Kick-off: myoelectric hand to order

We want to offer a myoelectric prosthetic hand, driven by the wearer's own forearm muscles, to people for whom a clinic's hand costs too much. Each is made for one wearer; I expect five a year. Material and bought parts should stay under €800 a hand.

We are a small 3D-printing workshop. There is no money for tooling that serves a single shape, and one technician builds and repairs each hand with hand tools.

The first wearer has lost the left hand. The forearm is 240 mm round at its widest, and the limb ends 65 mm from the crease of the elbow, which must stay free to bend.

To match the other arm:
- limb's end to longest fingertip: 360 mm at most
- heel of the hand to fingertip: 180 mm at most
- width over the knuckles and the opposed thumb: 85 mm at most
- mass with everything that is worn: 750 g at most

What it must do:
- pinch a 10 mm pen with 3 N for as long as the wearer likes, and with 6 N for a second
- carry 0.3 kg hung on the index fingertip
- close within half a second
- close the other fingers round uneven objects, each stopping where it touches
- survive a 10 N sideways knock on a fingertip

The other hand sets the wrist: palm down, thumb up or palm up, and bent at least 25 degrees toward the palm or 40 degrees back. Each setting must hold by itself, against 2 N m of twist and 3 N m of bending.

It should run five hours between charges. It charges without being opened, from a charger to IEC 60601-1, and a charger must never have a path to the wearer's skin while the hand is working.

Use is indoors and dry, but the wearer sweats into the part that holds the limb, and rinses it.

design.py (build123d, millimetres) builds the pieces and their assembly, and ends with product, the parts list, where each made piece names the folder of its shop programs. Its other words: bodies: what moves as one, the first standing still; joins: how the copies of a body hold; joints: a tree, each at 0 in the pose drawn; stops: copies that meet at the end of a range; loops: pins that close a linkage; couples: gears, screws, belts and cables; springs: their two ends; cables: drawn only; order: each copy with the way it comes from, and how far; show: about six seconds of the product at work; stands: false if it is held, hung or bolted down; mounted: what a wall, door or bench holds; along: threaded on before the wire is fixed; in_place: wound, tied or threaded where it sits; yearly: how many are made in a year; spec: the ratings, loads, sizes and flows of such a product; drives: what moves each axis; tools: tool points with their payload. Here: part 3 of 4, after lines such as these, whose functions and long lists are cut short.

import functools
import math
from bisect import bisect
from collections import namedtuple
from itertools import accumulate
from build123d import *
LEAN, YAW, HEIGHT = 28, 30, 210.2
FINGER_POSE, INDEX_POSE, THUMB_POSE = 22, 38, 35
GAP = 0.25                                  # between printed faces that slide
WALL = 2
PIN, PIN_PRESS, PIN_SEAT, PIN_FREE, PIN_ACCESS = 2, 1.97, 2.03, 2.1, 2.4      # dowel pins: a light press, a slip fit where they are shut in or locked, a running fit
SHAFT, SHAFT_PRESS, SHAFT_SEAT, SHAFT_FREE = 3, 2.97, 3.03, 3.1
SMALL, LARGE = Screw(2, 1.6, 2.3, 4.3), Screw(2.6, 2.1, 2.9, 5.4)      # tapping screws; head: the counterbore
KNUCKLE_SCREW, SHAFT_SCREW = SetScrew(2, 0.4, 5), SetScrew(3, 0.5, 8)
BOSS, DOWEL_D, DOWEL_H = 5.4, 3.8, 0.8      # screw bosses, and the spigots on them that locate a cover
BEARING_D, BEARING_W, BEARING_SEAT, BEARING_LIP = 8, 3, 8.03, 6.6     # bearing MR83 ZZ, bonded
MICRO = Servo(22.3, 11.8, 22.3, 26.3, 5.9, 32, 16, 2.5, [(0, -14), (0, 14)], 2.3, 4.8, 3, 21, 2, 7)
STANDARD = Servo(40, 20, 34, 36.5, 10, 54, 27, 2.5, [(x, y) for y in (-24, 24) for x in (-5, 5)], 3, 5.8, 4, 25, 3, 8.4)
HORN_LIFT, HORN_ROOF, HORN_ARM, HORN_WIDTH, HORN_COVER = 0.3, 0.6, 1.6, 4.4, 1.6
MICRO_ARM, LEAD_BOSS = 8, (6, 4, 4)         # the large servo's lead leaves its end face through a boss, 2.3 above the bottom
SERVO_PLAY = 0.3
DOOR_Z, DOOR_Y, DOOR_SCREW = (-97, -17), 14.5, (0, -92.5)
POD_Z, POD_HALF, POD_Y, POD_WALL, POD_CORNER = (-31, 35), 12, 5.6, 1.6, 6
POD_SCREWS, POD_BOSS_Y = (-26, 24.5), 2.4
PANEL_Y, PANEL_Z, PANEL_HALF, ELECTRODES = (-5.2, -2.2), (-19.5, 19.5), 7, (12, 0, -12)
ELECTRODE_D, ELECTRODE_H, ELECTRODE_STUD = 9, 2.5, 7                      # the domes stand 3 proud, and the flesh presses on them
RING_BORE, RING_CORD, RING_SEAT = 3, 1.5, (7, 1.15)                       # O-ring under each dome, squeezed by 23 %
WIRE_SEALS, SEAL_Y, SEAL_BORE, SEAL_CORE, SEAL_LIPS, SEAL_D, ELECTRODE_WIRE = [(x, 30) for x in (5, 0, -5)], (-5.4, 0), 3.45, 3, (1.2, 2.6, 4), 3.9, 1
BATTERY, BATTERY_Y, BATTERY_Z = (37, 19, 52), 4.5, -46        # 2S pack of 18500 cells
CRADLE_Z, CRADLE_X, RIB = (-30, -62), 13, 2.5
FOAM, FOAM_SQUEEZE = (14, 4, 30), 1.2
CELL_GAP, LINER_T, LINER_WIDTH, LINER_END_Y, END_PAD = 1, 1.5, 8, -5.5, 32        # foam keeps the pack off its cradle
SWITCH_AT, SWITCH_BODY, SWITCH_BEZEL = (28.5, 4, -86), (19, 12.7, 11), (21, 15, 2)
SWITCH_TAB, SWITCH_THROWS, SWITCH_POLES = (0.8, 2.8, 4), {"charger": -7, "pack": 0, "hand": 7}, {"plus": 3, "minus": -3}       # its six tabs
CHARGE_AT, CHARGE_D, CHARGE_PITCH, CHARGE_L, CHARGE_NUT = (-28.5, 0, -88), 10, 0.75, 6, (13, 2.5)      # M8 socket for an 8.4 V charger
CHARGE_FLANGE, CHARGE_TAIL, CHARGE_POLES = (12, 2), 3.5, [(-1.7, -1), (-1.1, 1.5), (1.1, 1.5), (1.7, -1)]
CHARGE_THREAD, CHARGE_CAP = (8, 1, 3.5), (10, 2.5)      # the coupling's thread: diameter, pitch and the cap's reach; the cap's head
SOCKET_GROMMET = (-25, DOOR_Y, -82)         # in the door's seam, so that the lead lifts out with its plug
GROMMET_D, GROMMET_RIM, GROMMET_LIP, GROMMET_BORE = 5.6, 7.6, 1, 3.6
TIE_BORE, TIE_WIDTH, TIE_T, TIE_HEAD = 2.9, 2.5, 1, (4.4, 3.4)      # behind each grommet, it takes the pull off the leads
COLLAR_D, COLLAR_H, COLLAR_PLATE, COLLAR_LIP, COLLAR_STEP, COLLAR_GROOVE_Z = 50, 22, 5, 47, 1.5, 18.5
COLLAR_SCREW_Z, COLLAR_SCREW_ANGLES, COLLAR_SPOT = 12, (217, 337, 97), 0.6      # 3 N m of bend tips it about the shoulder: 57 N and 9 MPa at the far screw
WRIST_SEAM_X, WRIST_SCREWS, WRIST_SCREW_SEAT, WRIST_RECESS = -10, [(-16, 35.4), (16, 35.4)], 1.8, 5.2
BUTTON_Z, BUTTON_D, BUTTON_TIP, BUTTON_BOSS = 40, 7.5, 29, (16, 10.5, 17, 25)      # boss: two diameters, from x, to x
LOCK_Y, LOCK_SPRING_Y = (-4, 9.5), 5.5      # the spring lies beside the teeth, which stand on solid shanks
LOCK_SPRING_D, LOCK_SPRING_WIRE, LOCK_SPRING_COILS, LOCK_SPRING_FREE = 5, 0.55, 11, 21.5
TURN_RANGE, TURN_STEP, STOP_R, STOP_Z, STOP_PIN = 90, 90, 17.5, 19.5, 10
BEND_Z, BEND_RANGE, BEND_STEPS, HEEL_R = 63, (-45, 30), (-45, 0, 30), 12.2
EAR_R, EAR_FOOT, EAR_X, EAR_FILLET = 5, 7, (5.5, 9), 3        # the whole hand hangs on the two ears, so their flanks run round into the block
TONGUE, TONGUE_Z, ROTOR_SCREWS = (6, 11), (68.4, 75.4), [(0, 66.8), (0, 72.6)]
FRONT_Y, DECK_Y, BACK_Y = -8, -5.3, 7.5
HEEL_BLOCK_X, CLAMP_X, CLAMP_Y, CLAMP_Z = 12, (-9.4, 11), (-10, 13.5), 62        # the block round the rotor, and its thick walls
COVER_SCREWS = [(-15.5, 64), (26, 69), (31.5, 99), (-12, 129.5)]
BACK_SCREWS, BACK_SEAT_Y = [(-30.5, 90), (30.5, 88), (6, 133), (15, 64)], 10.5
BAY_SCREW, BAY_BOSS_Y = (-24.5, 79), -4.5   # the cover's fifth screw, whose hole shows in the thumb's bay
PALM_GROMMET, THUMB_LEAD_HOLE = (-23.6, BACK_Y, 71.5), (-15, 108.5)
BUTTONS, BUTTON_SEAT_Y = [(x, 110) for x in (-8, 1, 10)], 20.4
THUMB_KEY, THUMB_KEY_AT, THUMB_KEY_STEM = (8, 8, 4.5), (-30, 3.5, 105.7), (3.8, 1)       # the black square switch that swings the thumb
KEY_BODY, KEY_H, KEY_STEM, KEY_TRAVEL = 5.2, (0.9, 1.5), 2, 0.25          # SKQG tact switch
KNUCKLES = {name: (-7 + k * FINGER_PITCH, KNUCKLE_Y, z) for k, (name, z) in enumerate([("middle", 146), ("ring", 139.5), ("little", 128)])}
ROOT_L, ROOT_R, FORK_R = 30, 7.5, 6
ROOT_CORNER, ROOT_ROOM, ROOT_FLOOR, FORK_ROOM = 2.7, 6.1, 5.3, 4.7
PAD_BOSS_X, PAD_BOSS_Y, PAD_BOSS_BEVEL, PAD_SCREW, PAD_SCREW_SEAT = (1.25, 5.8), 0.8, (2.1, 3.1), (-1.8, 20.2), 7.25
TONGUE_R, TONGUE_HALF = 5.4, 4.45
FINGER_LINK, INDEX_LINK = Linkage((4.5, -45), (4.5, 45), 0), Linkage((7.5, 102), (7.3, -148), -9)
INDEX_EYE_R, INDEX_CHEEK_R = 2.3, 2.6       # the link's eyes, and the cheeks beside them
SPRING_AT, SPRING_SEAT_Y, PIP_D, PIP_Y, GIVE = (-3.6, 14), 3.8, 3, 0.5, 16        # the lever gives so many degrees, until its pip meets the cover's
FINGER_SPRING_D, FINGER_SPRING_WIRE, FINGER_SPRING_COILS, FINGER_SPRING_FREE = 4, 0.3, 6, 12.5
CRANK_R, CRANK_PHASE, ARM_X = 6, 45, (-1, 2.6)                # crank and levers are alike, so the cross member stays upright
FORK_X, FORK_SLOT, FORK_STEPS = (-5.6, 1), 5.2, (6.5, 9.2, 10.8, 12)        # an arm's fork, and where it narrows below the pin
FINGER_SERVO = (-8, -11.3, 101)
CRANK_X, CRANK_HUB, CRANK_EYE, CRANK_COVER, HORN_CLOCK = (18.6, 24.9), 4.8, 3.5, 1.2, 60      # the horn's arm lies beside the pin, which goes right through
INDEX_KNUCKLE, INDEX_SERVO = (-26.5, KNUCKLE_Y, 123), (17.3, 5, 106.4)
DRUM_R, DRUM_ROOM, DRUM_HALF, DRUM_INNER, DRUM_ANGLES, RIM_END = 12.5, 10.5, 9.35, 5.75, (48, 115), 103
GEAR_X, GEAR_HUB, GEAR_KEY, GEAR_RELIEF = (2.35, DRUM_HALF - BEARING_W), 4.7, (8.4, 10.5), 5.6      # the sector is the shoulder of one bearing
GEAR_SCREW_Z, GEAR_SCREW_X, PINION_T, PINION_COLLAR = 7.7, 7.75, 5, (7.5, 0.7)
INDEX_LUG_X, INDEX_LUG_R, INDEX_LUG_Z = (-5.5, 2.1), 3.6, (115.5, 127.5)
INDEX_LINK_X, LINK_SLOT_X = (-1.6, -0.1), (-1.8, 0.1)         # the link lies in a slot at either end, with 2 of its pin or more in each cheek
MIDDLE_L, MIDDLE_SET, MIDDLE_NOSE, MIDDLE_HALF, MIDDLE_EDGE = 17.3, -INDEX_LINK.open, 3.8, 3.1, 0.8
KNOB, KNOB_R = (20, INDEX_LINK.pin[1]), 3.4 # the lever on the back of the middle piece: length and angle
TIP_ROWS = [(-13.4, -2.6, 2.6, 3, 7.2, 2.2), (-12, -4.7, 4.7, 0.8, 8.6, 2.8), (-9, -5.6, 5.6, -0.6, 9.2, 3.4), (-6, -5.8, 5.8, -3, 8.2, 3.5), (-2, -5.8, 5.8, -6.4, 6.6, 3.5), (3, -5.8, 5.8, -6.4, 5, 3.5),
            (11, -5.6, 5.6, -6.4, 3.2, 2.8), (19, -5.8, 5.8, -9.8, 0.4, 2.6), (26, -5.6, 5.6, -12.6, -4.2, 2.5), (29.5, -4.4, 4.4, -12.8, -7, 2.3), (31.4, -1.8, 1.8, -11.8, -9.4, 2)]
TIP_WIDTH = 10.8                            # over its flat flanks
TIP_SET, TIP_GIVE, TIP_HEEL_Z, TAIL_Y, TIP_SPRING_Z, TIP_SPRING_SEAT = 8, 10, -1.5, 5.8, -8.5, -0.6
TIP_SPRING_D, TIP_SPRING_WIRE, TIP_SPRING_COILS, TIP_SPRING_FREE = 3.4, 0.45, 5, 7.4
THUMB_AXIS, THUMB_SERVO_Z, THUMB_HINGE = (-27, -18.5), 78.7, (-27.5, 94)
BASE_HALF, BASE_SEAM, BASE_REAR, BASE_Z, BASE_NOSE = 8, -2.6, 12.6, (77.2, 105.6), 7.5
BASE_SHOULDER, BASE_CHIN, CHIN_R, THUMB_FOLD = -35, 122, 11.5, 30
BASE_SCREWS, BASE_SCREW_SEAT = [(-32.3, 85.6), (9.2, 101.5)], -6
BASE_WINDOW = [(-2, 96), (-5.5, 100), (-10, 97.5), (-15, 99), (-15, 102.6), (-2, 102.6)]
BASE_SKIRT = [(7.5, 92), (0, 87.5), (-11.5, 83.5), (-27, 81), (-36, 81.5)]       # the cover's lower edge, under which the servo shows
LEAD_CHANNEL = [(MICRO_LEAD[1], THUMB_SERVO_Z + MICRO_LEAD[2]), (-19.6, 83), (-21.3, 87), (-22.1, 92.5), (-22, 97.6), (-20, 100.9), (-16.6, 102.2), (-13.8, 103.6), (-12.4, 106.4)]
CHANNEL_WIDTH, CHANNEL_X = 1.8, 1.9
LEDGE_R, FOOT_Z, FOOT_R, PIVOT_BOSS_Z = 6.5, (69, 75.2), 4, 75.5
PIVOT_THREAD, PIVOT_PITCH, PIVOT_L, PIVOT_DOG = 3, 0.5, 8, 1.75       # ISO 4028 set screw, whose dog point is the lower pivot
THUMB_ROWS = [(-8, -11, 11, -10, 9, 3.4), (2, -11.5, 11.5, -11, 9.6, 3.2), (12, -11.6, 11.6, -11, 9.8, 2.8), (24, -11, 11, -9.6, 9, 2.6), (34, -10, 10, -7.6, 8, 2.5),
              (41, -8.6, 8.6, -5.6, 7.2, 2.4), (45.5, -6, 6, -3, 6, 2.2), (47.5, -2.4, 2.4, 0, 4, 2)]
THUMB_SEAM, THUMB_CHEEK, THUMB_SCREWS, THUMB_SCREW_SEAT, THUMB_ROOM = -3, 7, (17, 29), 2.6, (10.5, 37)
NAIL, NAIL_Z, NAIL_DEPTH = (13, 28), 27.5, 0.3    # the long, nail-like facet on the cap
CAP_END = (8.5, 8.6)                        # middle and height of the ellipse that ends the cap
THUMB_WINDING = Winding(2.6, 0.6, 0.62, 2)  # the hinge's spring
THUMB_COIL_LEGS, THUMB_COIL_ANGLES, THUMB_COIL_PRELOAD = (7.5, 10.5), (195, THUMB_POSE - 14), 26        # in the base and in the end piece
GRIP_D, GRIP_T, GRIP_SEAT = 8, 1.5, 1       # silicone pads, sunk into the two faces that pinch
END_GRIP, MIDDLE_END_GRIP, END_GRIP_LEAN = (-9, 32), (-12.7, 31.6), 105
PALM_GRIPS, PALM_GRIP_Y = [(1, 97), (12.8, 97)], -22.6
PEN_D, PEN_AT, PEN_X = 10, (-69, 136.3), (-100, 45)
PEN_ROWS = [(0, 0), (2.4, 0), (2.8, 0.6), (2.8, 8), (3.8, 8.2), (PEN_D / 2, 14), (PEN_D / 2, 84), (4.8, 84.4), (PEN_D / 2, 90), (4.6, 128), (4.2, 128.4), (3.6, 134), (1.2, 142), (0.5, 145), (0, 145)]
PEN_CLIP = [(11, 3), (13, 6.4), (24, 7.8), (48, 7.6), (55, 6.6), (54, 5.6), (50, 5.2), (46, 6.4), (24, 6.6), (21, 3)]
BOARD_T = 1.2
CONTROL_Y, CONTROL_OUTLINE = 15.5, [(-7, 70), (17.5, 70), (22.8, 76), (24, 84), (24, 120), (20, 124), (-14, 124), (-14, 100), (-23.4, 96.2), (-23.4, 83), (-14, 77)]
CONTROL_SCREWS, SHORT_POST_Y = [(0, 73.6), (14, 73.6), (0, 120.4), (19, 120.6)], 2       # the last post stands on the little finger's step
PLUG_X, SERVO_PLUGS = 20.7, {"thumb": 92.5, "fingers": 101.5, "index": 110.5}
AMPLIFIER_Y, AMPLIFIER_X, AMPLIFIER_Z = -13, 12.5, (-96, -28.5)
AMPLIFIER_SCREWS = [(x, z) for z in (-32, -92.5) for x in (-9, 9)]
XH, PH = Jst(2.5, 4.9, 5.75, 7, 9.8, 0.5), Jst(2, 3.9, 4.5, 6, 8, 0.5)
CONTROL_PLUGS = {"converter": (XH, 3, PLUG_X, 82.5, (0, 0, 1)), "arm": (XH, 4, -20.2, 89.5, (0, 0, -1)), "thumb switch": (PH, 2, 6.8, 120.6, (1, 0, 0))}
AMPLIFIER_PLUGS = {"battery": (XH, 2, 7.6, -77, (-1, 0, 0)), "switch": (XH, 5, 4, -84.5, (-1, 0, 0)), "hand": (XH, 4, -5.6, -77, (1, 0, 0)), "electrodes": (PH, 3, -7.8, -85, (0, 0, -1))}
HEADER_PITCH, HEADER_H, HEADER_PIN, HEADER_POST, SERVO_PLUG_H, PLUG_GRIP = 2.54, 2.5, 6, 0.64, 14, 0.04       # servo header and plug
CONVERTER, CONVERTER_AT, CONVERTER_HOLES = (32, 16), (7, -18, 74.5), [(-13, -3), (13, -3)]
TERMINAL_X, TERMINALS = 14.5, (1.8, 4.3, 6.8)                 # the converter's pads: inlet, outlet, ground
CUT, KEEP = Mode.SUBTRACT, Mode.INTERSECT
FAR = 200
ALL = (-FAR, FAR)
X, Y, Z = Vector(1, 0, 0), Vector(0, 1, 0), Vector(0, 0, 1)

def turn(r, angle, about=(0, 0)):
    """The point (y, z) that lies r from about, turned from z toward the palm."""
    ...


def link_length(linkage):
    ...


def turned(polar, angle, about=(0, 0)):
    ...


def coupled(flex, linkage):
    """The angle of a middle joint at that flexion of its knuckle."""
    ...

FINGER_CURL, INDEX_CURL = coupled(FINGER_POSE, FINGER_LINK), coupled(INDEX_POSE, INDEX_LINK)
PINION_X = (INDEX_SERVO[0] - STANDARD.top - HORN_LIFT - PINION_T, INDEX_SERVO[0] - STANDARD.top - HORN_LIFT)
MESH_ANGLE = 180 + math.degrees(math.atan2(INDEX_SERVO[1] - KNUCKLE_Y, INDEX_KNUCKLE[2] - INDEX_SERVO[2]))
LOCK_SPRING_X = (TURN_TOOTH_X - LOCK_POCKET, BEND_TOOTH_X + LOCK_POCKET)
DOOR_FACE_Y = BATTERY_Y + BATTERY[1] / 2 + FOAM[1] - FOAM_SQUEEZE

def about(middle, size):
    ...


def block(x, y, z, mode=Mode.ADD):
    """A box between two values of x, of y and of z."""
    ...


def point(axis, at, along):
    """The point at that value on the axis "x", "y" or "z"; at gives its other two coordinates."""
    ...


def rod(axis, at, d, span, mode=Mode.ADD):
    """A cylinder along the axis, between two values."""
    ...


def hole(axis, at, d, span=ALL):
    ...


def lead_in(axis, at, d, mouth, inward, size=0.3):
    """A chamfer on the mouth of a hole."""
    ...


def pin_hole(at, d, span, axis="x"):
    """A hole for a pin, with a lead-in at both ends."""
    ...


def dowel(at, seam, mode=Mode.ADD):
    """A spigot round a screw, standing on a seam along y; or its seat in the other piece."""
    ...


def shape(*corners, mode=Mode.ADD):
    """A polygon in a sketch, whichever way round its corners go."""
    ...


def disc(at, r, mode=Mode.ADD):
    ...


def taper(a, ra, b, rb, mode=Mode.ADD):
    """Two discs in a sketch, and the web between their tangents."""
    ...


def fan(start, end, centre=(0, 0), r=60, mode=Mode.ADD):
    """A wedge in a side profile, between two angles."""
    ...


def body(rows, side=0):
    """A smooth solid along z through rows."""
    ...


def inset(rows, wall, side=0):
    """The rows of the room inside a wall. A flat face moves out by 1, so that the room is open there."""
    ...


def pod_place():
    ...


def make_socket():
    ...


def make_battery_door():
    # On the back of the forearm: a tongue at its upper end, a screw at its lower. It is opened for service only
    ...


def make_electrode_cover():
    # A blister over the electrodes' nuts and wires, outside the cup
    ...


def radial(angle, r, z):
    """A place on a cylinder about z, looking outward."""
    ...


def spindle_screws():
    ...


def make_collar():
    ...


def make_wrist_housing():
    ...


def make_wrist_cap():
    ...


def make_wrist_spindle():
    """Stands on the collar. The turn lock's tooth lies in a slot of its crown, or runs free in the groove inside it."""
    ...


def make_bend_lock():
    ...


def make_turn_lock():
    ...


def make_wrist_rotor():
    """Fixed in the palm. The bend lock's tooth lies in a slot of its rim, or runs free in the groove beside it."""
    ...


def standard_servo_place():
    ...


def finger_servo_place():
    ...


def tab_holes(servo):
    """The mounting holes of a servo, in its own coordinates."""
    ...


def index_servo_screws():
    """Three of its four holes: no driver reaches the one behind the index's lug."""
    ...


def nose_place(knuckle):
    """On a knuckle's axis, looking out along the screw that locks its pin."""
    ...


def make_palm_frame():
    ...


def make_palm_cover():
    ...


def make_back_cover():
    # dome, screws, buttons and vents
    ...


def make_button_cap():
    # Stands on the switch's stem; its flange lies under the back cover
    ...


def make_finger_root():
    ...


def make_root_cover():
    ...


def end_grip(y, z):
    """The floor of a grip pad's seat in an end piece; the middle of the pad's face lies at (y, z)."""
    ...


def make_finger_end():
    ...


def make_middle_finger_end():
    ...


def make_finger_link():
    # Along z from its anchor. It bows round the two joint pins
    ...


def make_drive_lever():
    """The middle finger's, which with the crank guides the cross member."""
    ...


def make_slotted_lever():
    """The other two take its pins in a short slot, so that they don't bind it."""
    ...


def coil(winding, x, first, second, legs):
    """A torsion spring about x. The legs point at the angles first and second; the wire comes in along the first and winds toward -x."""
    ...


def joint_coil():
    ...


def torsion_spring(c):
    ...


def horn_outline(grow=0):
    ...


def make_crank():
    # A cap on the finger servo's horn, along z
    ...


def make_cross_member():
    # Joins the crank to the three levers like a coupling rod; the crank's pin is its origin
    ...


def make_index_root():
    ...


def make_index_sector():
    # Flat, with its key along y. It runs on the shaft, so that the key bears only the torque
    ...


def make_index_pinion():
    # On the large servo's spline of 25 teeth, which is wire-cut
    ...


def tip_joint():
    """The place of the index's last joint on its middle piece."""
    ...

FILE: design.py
def make_index_middle():
    pin, nose = turn(*INDEX_LINK.pin), turn(MIDDLE_L, MIDDLE_SET)
    with BuildPart() as middle:
        with BuildSketch(Plane.YZ):
            taper((0, 0), TONGUE_R, nose, MIDDLE_NOSE)
        extrude(amount=TONGUE_HALF, both=True)
        chamfer([edge for face in middle.faces().filter_by(Axis.X) for edge in face.edges()], MIDDLE_EDGE)
        with BuildSketch(Plane.YZ):
            taper((0, 0), TONGUE_R - 1.5, pin, INDEX_CHEEK_R)
        extrude(amount=TONGUE_HALF, both=True)
        # the lever, whose back runs on straight to the nose
        with BuildSketch(Plane.YZ.offset(-TONGUE_HALF)):
            taper((0, 0), TONGUE_R - MIDDLE_EDGE, turn(*KNOB), KNOB_R)
            taper(turn(*KNOB), KNOB_R, nose, MIDDLE_NOSE - 1)
        extrude(amount=TONGUE_HALF + LINK_SLOT_X[0])
        with Locations(tip_joint()):
            block((-MIDDLE_HALF, MIDDLE_HALF), (0, TAIL_Y), (TIP_ROWS[0][0] - 1, TIP_SPRING_Z))
        # slot of the link
        with BuildSketch(Plane.YZ.offset(LINK_SLOT_X[0])):
            with Locations(turn(MIDDLE_L / 2 - INDEX_CHEEK_R - 0.4, 180 - MIDDLE_SET, pin)):
                Rectangle(FAR, MIDDLE_L, rotation=-MIDDLE_SET)
        extrude(amount=LINK_SLOT_X[1] - LINK_SLOT_X[0], mode=CUT)
        pin_hole((0, 0), PIN_FREE, (-TONGUE_HALF, TONGUE_HALF))
        pin_hole(pin, PIN_PRESS, (-TONGUE_HALF, TONGUE_HALF))
        # flats, stop and spring pocket for the tip
        with BuildPart(mode=CUT):
            with Locations(tip_joint()):
                for side in (-1, 1):
                    block((side * MIDDLE_HALF, side * 10), (-10, 10), (TIP_ROWS[0][0] - 1, 10))
                rod("y", (0, TIP_SPRING_Z), TIP_SPRING_D + 0.6, (TIP_SPRING_SEAT, 10))
            with Locations(tip_joint() * Rot(-TIP_GIVE, 0, 0)):
                block((-10, 10), (TAIL_Y, 12), (TIP_ROWS[0][0] - 0.7, 0))
        with Locations(tip_joint()):
            block((-MIDDLE_HALF, MIDDLE_HALF), (-MIDDLE_NOSE - 2.4, 0), (TIP_HEEL_Z - 4, TIP_HEEL_Z))
        pin_hole(nose, PIN_FREE, (-MIDDLE_HALF, MIDDLE_HALF))
    return middle.part


def grip_place(x, side):
    """The floor of a grip pad's seat, looking at the pen from above (1) or below (-1)."""
    return seat((x, PEN_AT[0], PEN_AT[1] + side * (PEN_D / 2 + GRIP_T)), Z * -side, X)


def pinch_face(place):
    """The flat that meets the pen, with the seat of its pad."""
    with Locations(place):
        block(ALL, (-15, 15), (GRIP_SEAT, GRIP_SEAT + PEN_D), CUT)
        hole("z", (0, 0), GRIP_D + 0.2, (0, GRIP_SEAT))


def make_index_finger_tip():
    with BuildPart() as tip:
        add(body(TIP_ROWS))
        block(about(0, TIP_WIDTH), ALL, ALL, KEEP)
        # fork and tail
        with BuildSketch(Plane.YZ):
            disc((0, 0), MIDDLE_NOSE + 0.3)
            shape((-20, TIP_HEEL_Z), (-MIDDLE_NOSE - 0.7, TIP_HEEL_Z), (-MIDDLE_NOSE - 0.2, 0.8), (MIDDLE_NOSE + 0.2, 0.8), (TAIL_Y, -6), (TAIL_Y, -20), (-20, -20))
        extrude(amount=MIDDLE_HALF + GAP, both=True, mode=CUT)
        hole("x", (0, 0), PIN_PRESS)
        for side in (-1, 1):
            hole("x", (0, -MIDDLE_L), 2 * ROOT_R, (side * TONGUE_HALF, side * 10))       # clears the root's fork
            hole("x", (0, 0), PIN_ACCESS, (side * 5.2, side * 10))
            lead_in("x", (0, 0), PIN_PRESS, side * 5.2, -side, 0.2)
        pinch_face(INDEX_TIP.inverse() * GRIPS[0])
    return tip.part


# Thumb

def thumb_coil():
    return coil(THUMB_WINDING, BASE_SEAM + 2.3, *THUMB_COIL_ANGLES, THUMB_COIL_LEGS)


@functools.cache
def thumb_base_shell():
    """Base and cover as one: a cage round the servo, with a nose for the hinge and a chin on which the end piece stops."""
    bottom, top = BASE_Z
    shoulder = turn((top - THUMB_HINGE[1]) / math.cos(math.radians(BASE_SHOULDER)), BASE_SHOULDER, THUMB_HINGE)
    chin = turn(CHIN_R, BASE_CHIN, THUMB_HINGE)
    tail, z = MICRO.nose - MICRO.length, THUMB_SERVO_Z
    with BuildPart() as shell:
        with BuildSketch(Plane.YZ) as profile:
            shape(THUMB_HINGE, shoulder, (BASE_REAR, top), (BASE_REAR, 92), (4, bottom), (tail - 5, bottom), (chin[0] + 1.5, 82), chin)
            fillet([v for v in profile.vertices() if v.Y < 85 or v.Y == 92], 4)
            disc(THUMB_HINGE, BASE_NOSE)
        extrude(amount=BASE_HALF, both=True)
        chamfer([edge for face in shell.faces().filter_by(Axis.X) for edge in face.edges()], 1.2)
        with BuildPart(mode=KEEP):
            rod("z", (0, 0), 2 * BASE_REAR - 0.2, ALL)
            block(ALL, (-FAR, 0), ALL)
        # pocket of the servo
        wide = about(0, MICRO.width + SERVO_PLAY)
        block(wide, (tail - 0.15, MICRO.nose + 0.15), (z, z + MICRO.deck + 0.2), CUT)
        block(wide, about(tail + MICRO.length / 2, MICRO.tabs + SERVO_PLAY), (z + MICRO.tab_z - 0.15, z + MICRO.tab_z + MICRO.tab + 0.15), CUT)
        block(wide, (-MICRO.nose - 3.2, MICRO.nose + 0.15), (z + MICRO.deck, FAR), CUT)
        for span in ((-BASE_HALF, BASE_SEAM), (BASE_SEAM, BASE_HALF)):
            pin_hole(THUMB_HINGE, SHAFT_FREE, span)
    return shell.part


def make_thumb_base():
    c = thumb_coil()
    with BuildPart() as base:
        add(thumb_base_shell())
        block((BASE_SEAM, FAR), ALL, ALL, KEEP)
        # lower pivot
        rod("z", (0, 0), -2 * BASE_SEAM, (PIVOT_BOSS_Z, THUMB_SERVO_Z))
        pin_hole((0, 0), PIN_FREE, (PIVOT_BOSS_Z, THUMB_SERVO_Z), "z")
        # room of the hinge spring
        foot = turn(c.r, c.first - 90, THUMB_HINGE)
        with BuildSketch(Plane.YZ.offset(BASE_SEAM)):
            disc(THUMB_HINGE, c.r + 0.9)
            fan(c.second - THUMB_FOLD + 5, c.second + 60, THUMB_HINGE, BASE_NOSE + 2)
            with Locations(Location(turn(0.2, c.first + 90, foot), c.first)):
                Rectangle(c.wire + 0.4, c.legs[0] + 0.6, align=(Align.CENTER, Align.MIN))
        extrude(amount=c.x + 0.6 - BASE_SEAM, mode=CUT)
        # channel of the servo's lead
        with BuildSketch(Plane.YZ.offset(BASE_SEAM)):
            for a, b in zip(LEAD_CHANNEL, LEAD_CHANNEL[1:]):
                taper(a, CHANNEL_WIDTH / 2, b, CHANNEL_WIDTH / 2)
            disc(LEAD_CHANNEL[0], CHANNEL_WIDTH)
            shape(*LEAD_CHANNEL, (0, LEAD_CHANNEL[-1][1]))
        extrude(amount=CHANNEL_X - BASE_SEAM, mode=CUT)
        for at in BASE_SCREWS:
            hole("x", at, SMALL.pilot, (BASE_SEAM, BASE_SEAM + 7.6))
    return base.part


def make_thumb_base_cover():
    with BuildPart() as cover:
        add(thumb_base_shell())
        block((-FAR, BASE_SEAM), ALL, ALL, KEEP)
        with BuildSketch(Plane.YZ):
            shape(*BASE_WINDOW)
            with BuildLine():
                skirt = Spline(*BASE_SKIRT)
                Polyline(skirt @ 1, (BASE_SKIRT[-1][0], 0), (FAR, 0), (FAR, BASE_SKIRT[0][1]), skirt @ 0)
            make_face()
        extrude(amount=-BASE_HALF, mode=CUT)
        for at in BASE_SCREWS:
            hole("x", at, SMALL.clear)
            hole("x", at, SMALL.head, (-FAR, BASE_SCREW_SEAT))
    return cover.part

@functools.cache
def thumb_end_shell():
    """End piece and cap as one."""
    rest, folded = BASE_CHIN - THUMB_POSE, BASE_SHOULDER - THUMB_POSE + THUMB_FOLD
    with BuildPart() as shell:
        add(body(THUMB_ROWS))
        with BuildSketch(Plane.YZ):
            fan(folded - 25, rest, r=80)
            Circle(THUMB_CHEEK)
        extrude(amount=20, both=True, mode=KEEP)
        with BuildSketch(Plane.YZ):
            fan(rest, 360 + folded)
            Circle(BASE_NOSE + 0.3)
        extrude(amount=BASE_HALF + GAP, both=True, mode=CUT)
        pinch_face(THUMB_END.inverse() * GRIPS[1])
        with BuildPart(mode=CUT):
            add(body(inset(THUMB_ROWS[1:6], 2.2)))
            block(ALL, ALL, THUMB_ROOM, KEEP)
            for z in THUMB_SCREWS:
                rod("y", (0, z), BOSS + 1.2, ALL, CUT)
    return shell.part


def make_thumb_end():
    with BuildPart() as end:
        add(thumb_end_shell())
        with BuildSketch(Plane.YZ):
            shape((THUMB_SEAM, 0), (THUMB_SEAM, FAR), (20, FAR), (20, 0))
            Circle(THUMB_CHEEK + 0.01)
        extrude(amount=20, both=True, mode=KEEP)
        for span in ((-THUMB_ROWS[1][2], -BASE_HALF - GAP), (BASE_HALF + GAP, THUMB_ROWS[1][2])):
            pin_hole((0, 0), SHAFT_PRESS, span)
        thumb_spring_slot()
        for z in THUMB_SCREWS:
            hole("y", (0, z), SMALL.clear)
            hole("y", (0, z), SMALL.head, (THUMB_SEAM + THUMB_SCREW_SEAT, FAR))
            dowel((0, z), THUMB_SEAM, CUT)
    return end.part


def thumb_spring_slot():
    # The spring's long leg bears on the outer flank of this slot
    c = thumb_coil()
    angle = c.second - THUMB_POSE
    with Locations(Pos(c.far, *turn(c.r, angle + 90)) * Rot(angle, 0, 0)):
        block((-0.7, 0.7), (-c.wire / 2, 2.5), (0, c.legs[1] + 0.6), CUT)


def make_thumb_cap():
    with BuildPart() as cap:
        add(thumb_end_shell())
        with BuildSketch(Plane.YZ):
            shape((THUMB_SEAM, -5), (THUMB_SEAM, FAR), (-20, FAR), (-20, -5))
            Circle(THUMB_CHEEK + 0.2, mode=CUT)
        extrude(amount=20, both=True, mode=KEEP)
        # round lower end
        with BuildSketch(Plane.XZ):
            with Locations((0, CAP_END[0])):
                Ellipse(THUMB_ROWS[2][2] + 0.4, CAP_END[1])
                Rectangle(FAR, FAR, align=(Align.CENTER, Align.MIN))
        extrude(amount=20, both=True, mode=KEEP)
        with BuildPart(mode=CUT):
            with BuildSketch(Plane.XZ.offset(-THUMB_SEAM)):
                with Locations((0, NAIL_Z)):
                    SlotOverall(*NAIL[::-1], rotation=90)
            extrude(amount=20)
            add(Pos(0, NAIL_DEPTH, 0) * body(THUMB_ROWS), mode=CUT)
        for z in THUMB_SCREWS:
            dowel((0, z), THUMB_SEAM)
            hole("y", (0, z), SMALL.pilot, (THUMB_SEAM + THUMB_SCREW_SEAT - 6.6, 0))
    return cap.part


# Boards

def make_control_board():
    """Its buttons look at the back cover, its plugs into the palm; the board's x is the hand's -x, its y the hand's z."""
    with BuildPart() as board:
        with BuildSketch():
            shape(*((-x, z) for x, z in CONTROL_OUTLINE))
            for x, z in CONTROL_SCREWS:
                disc((-x, z), 1.1, CUT)
        extrude(amount=BOARD_T)
    return board.part


def make_amplifier_board():
    """Its parts look at the battery; x and y as on the control board."""
    with BuildPart() as board:
        with BuildSketch():
            shape(*((x * AMPLIFIER_X, AMPLIFIER_Z[k]) for x, k in ((-1, 0), (1, 0), (1, 1), (-1, 1))))
            for x, z in AMPLIFIER_SCREWS:
                disc((-x, z), 1.1, CUT)
        extrude(amount=BOARD_T)
    return board.part


# Bought parts

def coil_spring(outer, wire, length):
    with BuildPart() as spring:
        rod("z", (0, 0), outer, (0, length))
        hole("z", (0, 0), outer - 2 * wire)
    return spring.part


def make_lock_spring():
    return coil_spring(LOCK_SPRING_D, LOCK_SPRING_WIRE, LOCK_SPRING_X[1] - LOCK_SPRING_X[0])


def make_finger_spring():
    return coil_spring(FINGER_SPRING_D, FINGER_SPRING_WIRE, SPRING_SEAT_Y + ROOT_FLOOR)


def make_tip_spring():
    return coil_spring(TIP_SPRING_D, TIP_SPRING_WIRE, TAIL_Y - TIP_SPRING_SEAT)


def make_joint_spring():
    return torsion_spring(joint_coil())


def make_thumb_spring():
    return torsion_spring(thumb_coil())


def pan_screw(d, length, head, high, tip):
    with BuildPart() as screw:
        with BuildSketch(Plane.XZ):
            shape((0, -length), (tip[0] / 2, -length), (d / 2, tip[1] - length), (d / 2, 0), (head / 2, 0), (head / 2, 0.55 * high), (0.33 * head, high), (0, high))
        revolve(axis=Axis.Z)
        for x, y in ((0.25 * head, 0.06 * head), (0.06 * head, 0.25 * head)):
            block((-x, x), (-y, y), (0.45 * high, high), CUT)
    return screw.part


def make_tapping_screw(screw, length):
    return pan_screw(screw.d, length, 1.9 * screw.d, 0.83 * screw.d, (0.2 * screw.d, 0.8 * screw.d))


def make_machine_screw(d, length):
    """ISO 7045."""
    return pan_screw(d, length, {2: 4, 3: 5.6}[d], 0.8 * d, (0.75 * d, 0.12 * d))


def make_pinion_screw():
    """DIN 967 M3 x 6: its collar spans the pinion's bore."""
    with BuildPart() as screw:
        add(make_machine_screw(STANDARD.screw, 6))
        rod("z", (0, 0), PINION_COLLAR[0], (0, PINION_COLLAR[1]))
    return screw.part


def make_cap_screw():
    """ISO 4762 M2 x 6."""
    with BuildPart() as screw:
        rod("z", (0, 0), 2, (-6, 0))
        rod("z", (0, 0), 3.8, (0, 2))
        chamfer([screw.edges().sort_by(Axis.Z)[k] for k in (0, -1)], 0.2)
        with BuildSketch(Plane.XY.offset(2)):
            RegularPolygon(1.5 / 2, 6, major_radius=False)
        extrude(amount=-1.1, mode=CUT)
    return screw.part


def make_set_screw(s):
    """ISO 4026. Its top is z = 0."""
    with BuildPart() as screw:
        rod("z", (0, 0), s.d, (-s.length, 0))
        chamfer(screw.edges().sort_by(Axis.Z)[0], 0.12 * s.d)
        with BuildSketch():
            RegularPolygon({2: 0.9, 3: 1.5}[s.d] / 2, 6, major_radius=False)
        extrude(amount=-0.6 * s.d, mode=CUT)
    return screw.part


def make_thumb_pivot():
    """Its dog point stands on z = 0."""
    with BuildPart() as screw:
        rod("z", (0, 0), PIVOT_THREAD, (PIVOT_DOG - PIVOT_L, 0))
        rod("z", (0, 0), PIN, (0, PIVOT_DOG))
        chamfer([screw.edges().sort_by(Axis.Z)[k] for k in (0, -1)], 0.2)
        with BuildSketch(Plane.XY.offset(PIVOT_DOG - PIVOT_L)):
            RegularPolygon(1.5 / 2, 6, major_radius=False)
        extrude(amount=2, mode=CUT)
    return screw.part


def make_pin(d, length):
    """ISO 2338."""
    with BuildPart() as pin:
        rod("z", (0, 0), d, (0, length))
        chamfer(pin.edges().filter_by(GeomType.CIRCLE), d / 10)
    return pin.part


def make_nut():
    """ISO 4032 M3."""
    with BuildPart() as nut:
        with BuildSketch():
            RegularPolygon(5.5 / 2, 6, major_radius=False)
            Circle(1.5, mode=CUT)
        extrude(amount=2.4)
    return nut.part


def make_bearing_ring(outer):
    """Bearing MR83."""
    with BuildPart() as ring:
        rod("z", (0, 0), BEARING_D if outer else 4.9, (0, BEARING_W))
        hole("z", (0, 0), 5.1 if outer else SHAFT)
        with Locations((0, 0, BEARING_W / 2)):
            Torus(2.7, 0.4 if outer else 0.42, mode=Mode.ADD if outer else CUT)
    return ring.part


def make_servo_case(s):
    tail = s.nose - s.length
    with BuildPart() as case:
        with BuildSketch():
            with Locations((0, tail + s.length / 2)):
                RectangleRounded(s.width, s.length, 1)
        extrude(amount=s.deck)
        with BuildSketch(Plane.XY.offset(s.tab_z)):
            with Locations((0, tail + s.length / 2)):
                RectangleRounded(s.width - 0.2, s.tabs, 3)
            for at in tab_holes(s):
                disc(at, s.hole_d / 2, CUT)
        extrude(amount=s.tab)
        with BuildSketch(Plane.XY.offset(s.deck)):
            Circle(min(s.nose - 0.1, 6.5))
            disc((0, -6), 2.8)
        extrude(amount=s.top - s.deck)
        if s is STANDARD:
            block(about(0, LEAD_BOSS[0]), (s.nose, s.nose + LEAD_BOSS[1]), (2.3, 2.3 + LEAD_BOSS[2]))
        hole("z", (0, 0), s.spline + 0.1, (s.top - 4, s.top))
    return case.part


def spline_points(s):
    return [turn(s.spline / 2 - 0.25 * (k % 2), 180 * k / s.teeth) for k in range(2 * s.teeth)]


def spline_outline(s):
    with BuildSketch() as outline:
        shape(*spline_points(s))
    return outline.sketch


def make_servo_output(s):
    with BuildPart() as output:
        rod("z", (0, 0), s.spline, (s.top - 4, s.top + HORN_LIFT))
        extrude(Plane.XY.offset(s.top) * spline_outline(s), s.spline_h, dir=Z)
        hole("z", (0, 0), s.screw, (s.top - 3, FAR))
    return output.part


def make_servo_horn(s):
    """The servo's own horn, its arms cut short."""
    top = s.top + s.spline_h + HORN_ROOF
    with BuildPart() as horn:
        rod("z", (0, 0), s.hub, (s.top + HORN_LIFT, top))
        extrude(Plane.XY.offset(top - HORN_ARM) * horn_outline(), HORN_ARM, dir=Z)
        extrude(Plane.XY.offset(s.top) * spline_outline(s), s.spline_h, dir=Z, mode=CUT)
        hole("z", (0, 0), s.screw + 0.2)
    return horn.part


def make_converter():
    """The board lies below z = 0, its coil, chip and capacitor above."""
    with BuildPart() as converter:
        with BuildSketch():
            RectangleRounded(*CONVERTER, 1)
            for x, z in CONVERTER_HOLES:
                disc((x, z), 1.1, CUT)
        extrude(amount=-BOARD_T)
        block((-3, 4), (-6.5, 0.5), (0, 4))
        block((-9, -4.5), (-6, -1), (0, 1.6))
        rod("z", (7.5, -3), 5, (0, 5.4))
        for y in TERMINALS:
            block(about(-TERMINAL_X, 2.6), about(y, 1.8), (0, 0.6))
    return converter.part


def make_battery():
    with BuildPart() as battery:
        with BuildSketch():
            SlotOverall(*BATTERY[:2])
        extrude(amount=BATTERY[2] / 2, both=True)
        fillet(battery.edges().filter_by(Axis.Z, reverse=True), 1.2)
    return battery.part


def make_foam_pad():
    with BuildPart() as pad:
        Box(*FOAM)
    return pad.part


def make_foam_tape():
    """A strip that is stuck round the pack's underside."""
    with BuildPart() as tape:
        with BuildSketch():
            SlotOverall(BATTERY[0] + 2 * LINER_T, BATTERY[1] + 2 * LINER_T)
            SlotOverall(*BATTERY[:2], mode=CUT)
        extrude(amount=LINER_WIDTH / 2, both=True)
        block(ALL, (LINER_END_Y, FAR), ALL, CUT)
    return tape.part


def make_end_pad():
    with BuildPart() as pad:
        Box(END_PAD, LINER_WIDTH, LINER_T)
    return pad.part


def make_power_switch():
    """Snap-in rocker switch with two changeover poles; the panel's face is z = 0."""
    length, width, depth = SWITCH_BODY
    with BuildPart() as switch:
        block(about(0, length), about(0, width), (-depth, 0))
        block(about(0, SWITCH_BEZEL[0]), about(0, SWITCH_BEZEL[1]), (0, SWITCH_BEZEL[2]))
        with BuildSketch(Plane.XZ):
            shape((-8, SWITCH_BEZEL[2]), (8, SWITCH_BEZEL[2]), (8, SWITCH_BEZEL[2] + 3), (0, SWITCH_BEZEL[2] + 1), (-8, SWITCH_BEZEL[2] + 0.6))
            for side in (-1, 1):
                shape((side * length / 2, -WALL), (side * (length / 2 + 0.6), -WALL), (side * length / 2, -WALL - 4))
        extrude(amount=4, both=True)
        with Locations(*((x, y, -depth) for x in SWITCH_THROWS.values() for y in SWITCH_POLES.values())):
            Box(*SWITCH_TAB, align=(Align.CENTER, Align.CENTER, Align.MAX))
    return switch.part


def make_charge_socket():
    """M8 socket with four poles (IEC 61076-2-104), fitted from behind; the panel's outer face is z = 0."""
    back = -WALL - CHARGE_FLANGE[1]
    with BuildPart() as socket:
        with BuildSketch(Plane.XY.offset(back)):
            RegularPolygon(CHARGE_FLANGE[0] / 2, 6, major_radius=False)
        extrude(amount=CHARGE_FLANGE[1])
        rod("z", (0, 0), CHARGE_D, (-WALL, CHARGE_L))
        hole("z", (0, 0), CHARGE_THREAD[0], (0, CHARGE_L))
        rod("z", (0, 0), 5.6, (0, CHARGE_L - 1))
        for at in CHARGE_POLES:
            hole("z", at, 1, (0, CHARGE_L))
            rod("z", at, 1.2, (back - CHARGE_TAIL, back))
    return socket.part


def make_charge_nut():
    with BuildPart() as nut:
        with BuildSketch():
            RegularPolygon(CHARGE_NUT[0] / 2, 6, major_radius=False)
            Circle(CHARGE_D / 2, mode=CUT)
        extrude(amount=CHARGE_NUT[1])
    return nut.part


def make_charge_cap():
    """Screw cap for an M8 socket. Its head stands on z = 0."""
    d, _, reach = CHARGE_THREAD
    with BuildPart() as cap:
        with BuildSketch():
            Circle(CHARGE_CAP[0] / 2)
            with PolarLocations(CHARGE_CAP[0] / 2 + 0.3, 12):
                Circle(0.7, mode=CUT)
        extrude(amount=CHARGE_CAP[1])
        rod("z", (0, 0), d, (-reach, 0))
        hole("z", (0, 0), d - 2, (-reach, 0))
    return cap.part


def make_grip_pad():
    with BuildPart() as pad:
        rod("z", (0, 0), GRIP_D, (0, GRIP_T))
        fillet(pad.edges().sort_by(Axis.Z)[-1], 0.5)
    return pad.part


def make_key_case():
    with BuildPart() as case:
        block(about(0, KEY_BODY), about(0, KEY_BODY), (0, KEY_H[0]))
        hole("z", (0, 0), KEY_STEM + 0.1, (0.2, KEY_H[0]))
    return case.part


def make_key_stem():
    with BuildPart() as stem:
        rod("z", (0, 0), KEY_STEM, (0.2 + KEY_TRAVEL, KEY_H[1]))
    return stem.part


def make_thumb_switch():
    with BuildPart() as case:
        Box(*THUMB_KEY, align=(Align.CENTER, Align.CENTER, Align.MIN))
        hole("z", (0, 0), THUMB_KEY_STEM[0] + 0.1, (1, FAR))
    return case.part


def make_thumb_switch_stem():
    with BuildPart() as stem:
        rod("z", (0, 0), THUMB_KEY_STEM[0], (1 + KEY_TRAVEL, THUMB_KEY[2] + THUMB_KEY_STEM[1]))
        fillet(stem.edges().sort_by(Axis.Z)[-1], 0.5)
    return stem.part


def make_electrode():
    """A dome toward the skin, on an M3 stud along z."""
    with BuildPart() as electrode:
        rod("z", (0, 0), ELECTRODE_D, (-ELECTRODE_H, 0))
        fillet(electrode.edges().sort_by(Axis.Z)[0], ELECTRODE_H - 0.3)
        rod("z", (0, 0), 3, (0, ELECTRODE_STUD))
    return electrode.part


def make_electrode_seal():
    with BuildPart() as ring:
        Torus((RING_BORE + RING_CORD) / 2, RING_CORD / 2)
    return ring.part


def make_wire_seal():
    with BuildPart() as seal:
        rod("z", (0, 0), SEAL_CORE, (0, SEAL_Y[1] - SEAL_Y[0]))
        with Locations(*((0, 0, z) for z in SEAL_LIPS)):
            Torus(SEAL_D / 2 - 0.5, 0.5)
        hole("z", (0, 0), ELECTRODE_WIRE)
    return seal.part


def make_solder_tag():
    with BuildPart() as tag:
        with BuildSketch():
            taper((0, 0), 3, (7, 0), 1.5)
            Circle(1.6, mode=CUT)
        extrude(amount=0.5)
    return tag.part


def make_grommet():
    """The wall's outer face is z = 0."""
    with BuildPart() as grommet:
        rod("z", (0, 0), GROMMET_RIM, (-WALL - GROMMET_LIP, GROMMET_LIP))
        fillet(grommet.edges().filter_by(GeomType.CIRCLE), 0.6)
        hole("z", (0, 0), GROMMET_RIM + 1, (-WALL, 0))
        rod("z", (0, 0), GROMMET_D, (-WALL, 0))
        hole("z", (0, 0), GROMMET_BORE)
    return grommet.part


def make_cable_tie():
    """Drawn tight, with its tail cut off."""
    with BuildPart() as tie:
        rod("z", (0, 0), TIE_BORE + 2 * TIE_T, (0, TIE_WIDTH))
        block((TIE_BORE / 2, TIE_BORE / 2 + TIE_HEAD[1]), about(0, TIE_HEAD[1]), (0, TIE_HEAD[0]))
        hole("z", (0, 0), TIE_BORE)
    return tie.part


def jst_length(j, poles):
    return j.end + j.pitch * (poles - 1)


def make_jst_socket(j, poles):
    with BuildPart() as socket:
        block(about(0, jst_length(j, poles)), about(0, j.width), (0, j.high))
        block(about(0, jst_length(j, poles) - 1.6), about(0, j.width - 1.6), (2, j.high), CUT)
        block(about(0, 1.5), (0, j.width), (3, j.high), CUT)
    return socket.part


def make_jst_plug(j, poles):
    with BuildPart() as plug:
        block(about(0, jst_length(j, poles) - 1.6 + PLUG_GRIP), about(0, j.width - 1.6 + PLUG_GRIP), (2, j.plug_high))
        block(about(0, jst_length(j, poles) - 0.4), about(0, j.width - 1.6), (j.plug_high - 1, j.plug_high))
        block(about(0, 1.3), (0, j.width / 2), (3.2, j.plug_high))
    return plug.part


def make_servo_header():
    with BuildPart() as header:
        block(about(0, 3 * HEADER_PITCH), about(0, HEADER_PITCH), (0, HEADER_H))
        for k in (-1, 0, 1):
            block(about(k * HEADER_PITCH, HEADER_POST), about(0, HEADER_POST), (0, HEADER_H + HEADER_PIN))
    return header.part


def make_servo_plug():
    with BuildPart() as plug:
        block(about(0, 3 * HEADER_PITCH), about(0, HEADER_PITCH), (HEADER_H, HEADER_H + SERVO_PLUG_H))
        chamfer(plug.edges().filter_by(Axis.Z).group_by(Axis.Y)[0], 0.5)
        for k in (-1, 0, 1):
            block(about(k * HEADER_PITCH, HEADER_POST - PLUG_GRIP), about(0, HEADER_POST - PLUG_GRIP), (0, HEADER_H + HEADER_PIN + 0.5), CUT)
    return plug.part


def make_pen():
    with BuildPart() as pen:
        with BuildSketch(Plane.XZ):
            shape(*PEN_ROWS)
        revolve(axis=Axis.Z)
        with BuildSketch(Plane.YZ):
            shape(*((r, z) for z, r in PEN_CLIP))
        extrude(amount=2, both=True)
    return pen.part


# Places, in hand coordinates

def seat(at, way, across=None):
    """A place whose z looks that way."""
    return Location(Plane(at, z_dir=way) if across is None else Plane(at, x_dir=across, z_dir=way))


def pin_at(place, at, start):
    """A pin along x, through the point (y, z) of that place."""
    return place * seat((start, *at), X)


def link_place(knuckle, flex, linkage):
    a, b = turn(*linkage.anchor), turned(linkage.pin, flex + coupled(flex, linkage), turn(ROOT_L, flex))
    return Pos(knuckle) * Pos(0, *a) * Rot(math.degrees(math.atan2(a[0] - b[0], b[1] - a[1])), 0, 0)


HAND = Pos(0, 0, HEIGHT) * Rot(0, LEAN, 0) * Rot(0, 0, YAW)
ROOTS = [Pos(at) * Rot(FINGER_POSE, 0, 0) for at in KNUCKLES.values()]
ENDS = [root * Pos(0, 0, ROOT_L) * Rot(FINGER_CURL, 0, 0) for root in ROOTS]
LINKS = [link_place(at, FINGER_POSE, FINGER_LINK) for at in KNUCKLES.values()]
CRANK = Pos(0, *FINGER_SERVO[1:]) * Rot(CRANK_PHASE + FINGER_POSE, 0, 0)
CRANK_PIN = turn(CRANK_R, CRANK_PHASE + FINGER_POSE, FINGER_SERVO[1:])
FINGER_HORN = finger_servo_place() * Rot(0, 0, CRANK_PHASE + FINGER_POSE + HORN_CLOCK)
INDEX_ROOT = Pos(INDEX_KNUCKLE) * Rot(INDEX_POSE, 0, 0)
INDEX_MIDDLE = INDEX_ROOT * Pos(0, 0, ROOT_L) * Rot(INDEX_CURL, 0, 0)
INDEX_TIP = INDEX_MIDDLE * tip_joint()
INDEX_LINK_PLACE = link_place(INDEX_KNUCKLE, INDEX_POSE, INDEX_LINK)
INDEX_HORN = standard_servo_place() * Rot(0, 0, 180 - MESH_ANGLE)
BEARINGS = [INDEX_ROOT * seat((side * DRUM_HALF, 0, 0), X * -side) for side in (-1, 1)]
THUMB_BASE = Pos(*THUMB_AXIS, 0)
THUMB_SERVO = THUMB_BASE * Pos(0, 0, THUMB_SERVO_Z)
THUMB_END = THUMB_BASE * Pos(0, *THUMB_HINGE) * Rot(THUMB_POSE, 0, 0)
KEYS = [seat((x, CONTROL_Y + BOARD_T, z), Y, X) for x, z in BUTTONS]
HEADERS = [seat((PLUG_X, CONTROL_Y, z), -Y, Z) for z in SERVO_PLUGS.values()]
GRIPS = [grip_place(INDEX_KNUCKLE[0], 1), grip_place(THUMB_AXIS[0], -1),
         *(place * end_grip(*grip) for place, grip in zip(ENDS, (MIDDLE_END_GRIP, END_GRIP, END_GRIP))), *(seat((x, PALM_GRIP_Y, z), -Y) for x, z in PALM_GRIPS)]
POD, CHARGER, SWITCH = pod_place(), seat(CHARGE_AT, -X, Y), seat(SWITCH_AT, X, Z)
TAGS = [POD * seat((0, PANEL_Y[1], z), Y, (0.6 * side, 0, 0.8)) for z, side in zip(ELECTRODES, (1, -1, -1))]
Plug = namedtuple("Plug", "series poles place")
PLUGS = {name: Plug(series, poles, seat((x, y, z), facing, across)) for plugs, y, facing in ((CONTROL_PLUGS, CONTROL_Y, -Y), (AMPLIFIER_PLUGS, AMPLIFIER_Y + BOARD_T, Y))
         for name, (series, poles, x, z, across) in plugs.items()}
HORN_TOP = MICRO.top + MICRO.spline_h + HORN_ROOF


def pole(name, k, heading=1):
    """Where the core of pole k leaves its plug, and its direction; with heading -1, where it enters."""
    series, poles, place = PLUGS[name]
    return (*(place * Pos((k - (poles + 1) / 2) * series.pitch, series.row, series.plug_high)).position, *(place.z_axis.direction * heading))


if __name__ == "__main__":
    screw_6, screw_8, screw_10 = (make_tapping_screw(SMALL, length) for length in (6, 8, 10))
    large_8, large_12, knuckle_screw = make_tapping_screw(LARGE, 8), make_tapping_screw(LARGE, 12), make_set_screw(KNUCKLE_SCREW)
    pin_6, pin_8, pin_14, pin_16, shaft_18 = make_pin(PIN, 6), make_pin(PIN, 8), make_pin(PIN, 14), make_pin(PIN, 16), make_pin(SHAFT, 18)
    micro_case, micro_output, micro_horn = make_servo_case(MICRO), make_servo_output(MICRO), make_servo_horn(MICRO)
    root, root_cover, end, link, lever, spring = make_finger_root(), make_root_cover(), make_finger_end(), make_finger_link(), make_slotted_lever(), make_finger_spring()
    inner_ring, outer_ring, grommet, cable_tie, joint_spring = make_bearing_ring(False), make_bearing_ring(True), make_grommet(), make_cable_tie(), make_joint_spring()
    key_case, key_stem, button_cap, header, servo_plug = make_key_case(), make_key_stem(), make_button_cap(), make_servo_header(), make_servo_plug()
    socket_4, plug_4, electrode_seal, wire_seal = make_jst_socket(XH, 4), make_jst_plug(XH, 4), make_electrode_seal(), make_wire_seal()
    electrode, tag, nut, foam_tape, end_pad, grip_pad = make_electrode(), make_solder_tag(), make_nut(), make_foam_tape(), make_end_pad(), make_grip_pad()
    assembly = Compound(children=[
        HAND * make_socket(),  # Socket-1
        HAND * make_battery_door(),  # Battery door-1
        HAND * POD * make_electrode_cover(),  # Electrode cover-1
        HAND * seat(point("y", DOOR_SCREW, DOOR_Y + 9 + WALL), Y) * screw_6,  # Door screw-1
        *[HAND * POD * seat((0, POD_BOSS_Y + POD_WALL, z), Y) * screw_6 for z in POD_SCREWS],  # Electrode cover screw
        HAND * Pos(0, BATTERY_Y, BATTERY_Z) * make_battery(),  # Battery-1
        HAND * Pos(0, DOOR_FACE_Y - FOAM[1] / 2, BATTERY_Z) * make_foam_pad(),  # Foam pad-1
        *[HAND * Pos(0, BATTERY_Y, z) * foam_tape for z in CRADLE_Z],  # Foam tape
        *[HAND * Pos(0, BATTERY_Y, z) * end_pad for z in about(BATTERY_Z, BATTERY[2] + LINER_T)],  # End pad
        HAND * SWITCH * make_power_switch(),  # Power switch-1
        HAND * seat((0, AMPLIFIER_Y, 0), Y, -X) * make_amplifier_board(),  # Amplifier board-1
        HAND * CHARGER * make_charge_socket(),  # Charging socket-1
        HAND * CHARGER * make_charge_nut(),  # Charging socket nut-1
        HAND * CHARGER * Pos(0, 0, CHARGE_L) * make_charge_cap(),  # Charging socket cap-1
        *[HAND * POD * seat((0, PANEL_Y[0], z), Y) * electrode for z in ELECTRODES],  # Electrode
        *[HAND * POD * seat((0, PANEL_Y[0] + RING_SEAT[1] / 2, z), Y) * electrode_seal for z in ELECTRODES],  # Electrode seal
        *[HAND * POD * seat(point("y", at, SEAL_Y[0]), Y) * wire_seal for at in WIRE_SEALS],  # Wire seal
        *[HAND * place * tag for place in TAGS],  # Solder tag
        *[HAND * place * Pos(0, 0, 0.5) * nut for place in TAGS],  # Electrode nut
        *[HAND * seat(at, -X) * grommet for at in (SOCKET_GROMMET, PALM_GROMMET)],  # Grommet
        *[HAND * seat((x + WALL + GROMMET_LIP, y, z), X, head) * cable_tie for (x, y, z), head in ((SOCKET_GROMMET, -Y), (PALM_GROMMET, Z))],  # Cable tie
        HAND * make_collar(),  # Collar-1
        *[HAND * radial(angle, COLLAR_D / 2 - COLLAR_SPOT, COLLAR_SCREW_Z) * screw_8 for angle in COLLAR_SCREW_ANGLES],  # Collar screw
        HAND * make_wrist_spindle(),  # Wrist spindle-1
        *[HAND * seat((*at, COLLAR_H - COLLAR_PLATE), -Z) * large_12 for at in spindle_screws()],  # Spindle screw
        HAND * make_wrist_housing(),  # Wrist housing-1
        HAND * make_wrist_cap(),  # Wrist cap-1
        *[HAND * seat((WRIST_SEAM_X - WRIST_SCREW_SEAT, *at), -X) * screw_8 for at in WRIST_SCREWS],  # Wrist screw
        HAND * make_bend_lock(),  # Bend lock-1
        HAND * make_turn_lock(),  # Turn lock-1
        HAND * seat((LOCK_SPRING_X[0], LOCK_SPRING_Y, BUTTON_Z), X) * make_lock_spring(),  # Lock spring-1
        HAND * Pos(0, -STOP_R, STOP_Z) * make_pin(SHAFT, STOP_PIN),  # Stop pin-1
        HAND * make_wrist_rotor(),  # Wrist rotor-1
        HAND * seat((-EAR_X[1], 0, BEND_Z), X) * shaft_18,  # Wrist pivot-1
        *[HAND * seat((x, CLAMP_Y[0], z), -Y) * large_12 for x, z in ROTOR_SCREWS],  # Rotor screw
        HAND * make_palm_frame(),  # Palm frame-1
        HAND * make_palm_cover(),  # Palm cover-1
        HAND * make_back_cover(),  # Back cover-1
        *[HAND * seat((x, DECK_Y, z), Y) * screw_8 for x, z in COVER_SCREWS],  # Palm cover screw
        *[HAND * seat((x, BACK_SEAT_Y, z), Y) * screw_8 for x, z in (*BACK_SCREWS, BAY_SCREW)],  # Back cover screw
        HAND * seat((0, CONTROL_Y, 0), Y, -X) * make_control_board(),  # Control board-1
        *[HAND * seat((x, y + BOARD_T, z), Y) * screw_6 for y, spots in ((CONTROL_Y, CONTROL_SCREWS), (AMPLIFIER_Y, AMPLIFIER_SCREWS)) for x, z in spots],  # Board screw
        *[HAND * place * key_case for place in KEYS],  # Tact switch
        *[HAND * place * key_stem for place in KEYS],  # Tact switch stem
        *[HAND * place * Pos(0, 0, KEY_H[1]) * button_cap for place in KEYS],  # Button cap
        HAND * seat(THUMB_KEY_AT, -X, Y) * make_thumb_switch(),  # Thumb switch-1
        HAND * seat(THUMB_KEY_AT, -X, Y) * make_thumb_switch_stem(),  # Thumb switch stem-1
        *[HAND * place * header for place in HEADERS],  # Servo header
        *[HAND * place * servo_plug for place in HEADERS],  # Servo plug
        HAND * PLUGS["battery"].place * make_jst_socket(XH, 2),  # Two-pole socket-1
        HAND * PLUGS["battery"].place * make_jst_plug(XH, 2),  # Two-pole plug-1
        HAND * PLUGS["converter"].place * make_jst_socket(XH, 3),  # Three-pole socket-1
        HAND * PLUGS["converter"].place * make_jst_plug(XH, 3),  # Three-pole plug-1

        *[HAND * PLUGS[name].place * socket_4 for name in ("arm", "hand")],  # Four-pole socket
        *[HAND * PLUGS[name].place * plug_4 for name in ("arm", "hand")],  # Four-pole plug
        HAND * PLUGS["switch"].place * make_jst_socket(XH, 5),  # Five-pole socket-1
        HAND * PLUGS["switch"].place * make_jst_plug(XH, 5),  # Five-pole plug-1
        HAND * PLUGS["electrodes"].place * make_jst_socket(PH, 3),  # Electrode socket-1
        HAND * PLUGS["electrodes"].place * make_jst_plug(PH, 3),  # Electrode plug-1
        HAND * PLUGS["thumb switch"].place * make_jst_socket(PH, 2),  # Thumb lead socket-1
        HAND * PLUGS["thumb switch"].place * make_jst_plug(PH, 2),  # Thumb lead plug-1
        HAND * seat(CONVERTER_AT, Y, -X) * make_converter(),  # Converter-1
        *[HAND * Pos(CONVERTER_AT) * seat((x, -BOARD_T, z), -Y) * screw_6 for x, z in CONVERTER_HOLES],  # Converter screw
        HAND * standard_servo_place() * make_servo_case(STANDARD),  # Index servo-1
        HAND * INDEX_HORN * make_servo_output(STANDARD),  # Index servo output-1
        HAND * INDEX_HORN * Pos(0, 0, STANDARD.top + HORN_LIFT) * make_index_pinion(),  # Index pinion-1
        HAND * seat((PINION_X[0], *INDEX_SERVO[1:]), -X) * make_pinion_screw(),  # Pinion screw-1
        *[HAND * standard_servo_place() * Pos(*at, STANDARD.tab_z + STANDARD.tab) * large_8 for at in index_servo_screws()],  # Index servo screw
        *[HAND * place * micro_case for place in (finger_servo_place(), THUMB_SERVO)],  # Micro servo
        *[HAND * place * micro_output for place in (FINGER_HORN, THUMB_SERVO)],  # Micro servo output
        *[HAND * place * micro_horn for place in (FINGER_HORN, THUMB_SERVO)],  # Micro horn
        HAND * FINGER_HORN * Pos(0, 0, HORN_TOP + CRANK_COVER) * make_machine_screw(MICRO.screw, 6),  # Horn screw-1
        HAND * THUMB_SERVO * Pos(0, 0, HORN_TOP + HORN_COVER) * make_cap_screw(),  # Thumb horn screw-1
        *[HAND * finger_servo_place() * Pos(*at, MICRO.tab_z + MICRO.tab) * screw_8 for at in tab_holes(MICRO)],  # Micro servo screw
        HAND * CRANK * make_crank(),  # Crank-1
        HAND * seat((CRANK_X[0], *CRANK_PIN), X) * make_pin(SHAFT, 10),  # Crank pin-1
        HAND * Pos(0, *CRANK_PIN) * make_cross_member(),  # Cross member-1
        *[HAND * pin_at(place, turn(CRANK_R, CRANK_PHASE), sum(FORK_X) / 2 - 3) * pin_6 for place in ROOTS],  # Lever pin
        HAND * ROOTS[0] * make_drive_lever(),  # Drive lever-1
        *[HAND * place * lever for place in ROOTS[1:]],  # Slotted lever
        *[HAND * place * seat(point("y", SPRING_AT, -ROOT_FLOOR), Y) * spring for place in ROOTS],  # Finger spring
        *[HAND * place * root for place in ROOTS],  # Finger root
        *[HAND * place * root_cover for place in (*ROOTS, INDEX_ROOT)],  # Root cover
        *[HAND * place * seat((PAD_SCREW_SEAT, *PAD_SCREW), X) * screw_6 for place in (*ROOTS, INDEX_ROOT)],  # Root cover screw
        HAND * ENDS[0] * make_middle_finger_end(),  # Middle finger end-1
        *[HAND * place * end for place in ENDS[1:]],  # Finger end
        *[HAND * place * link for place in LINKS],  # Finger link
        *[HAND * place * Pos(0, 0, ROOT_L) * joint_spring for place in ROOTS],  # Joint spring
        *[HAND * pin_at(place, (0, 0), -8) * pin_16 for place in ROOTS],  # Knuckle pin
        *[HAND * nose_place(knuckle) * Pos(0, 0, PIN / 2 + KNUCKLE_SCREW.length) * knuckle_screw for knuckle in KNUCKLES.values()],  # Knuckle screw
        *[HAND * pin_at(place, (0, 0), -7) * pin_14 for place in (*ENDS, INDEX_MIDDLE)],  # Joint pin
        *[HAND * pin_at(place, (0, 0), start) * pin_6 for place, start in zip((*LINKS, INDEX_LINK_PLACE), (-1, -1, -1, INDEX_LUG_X[1] - 6))],  # Anchor pin
        *[HAND * pin_at(place, (0, link_length(sizes)), -4) * pin_8 for place, sizes in zip((*LINKS, INDEX_LINK_PLACE), (*3 * [FINGER_LINK], INDEX_LINK))],  # Link pin
        HAND * INDEX_ROOT * make_index_root(),  # Index root-1
        HAND * INDEX_ROOT * seat((GEAR_X[0], 0, 0), X, Y) * make_index_sector(),  # Index sector-1
        HAND * INDEX_ROOT * seat((GEAR_SCREW_X, 0, GEAR_SCREW_Z), X) * make_machine_screw(SMALL.d, 5),  # Sector screw-1
        *[HAND * place * outer_ring for place in BEARINGS],  # Bearing outer ring
        *[HAND * place * inner_ring for place in BEARINGS],  # Bearing inner ring
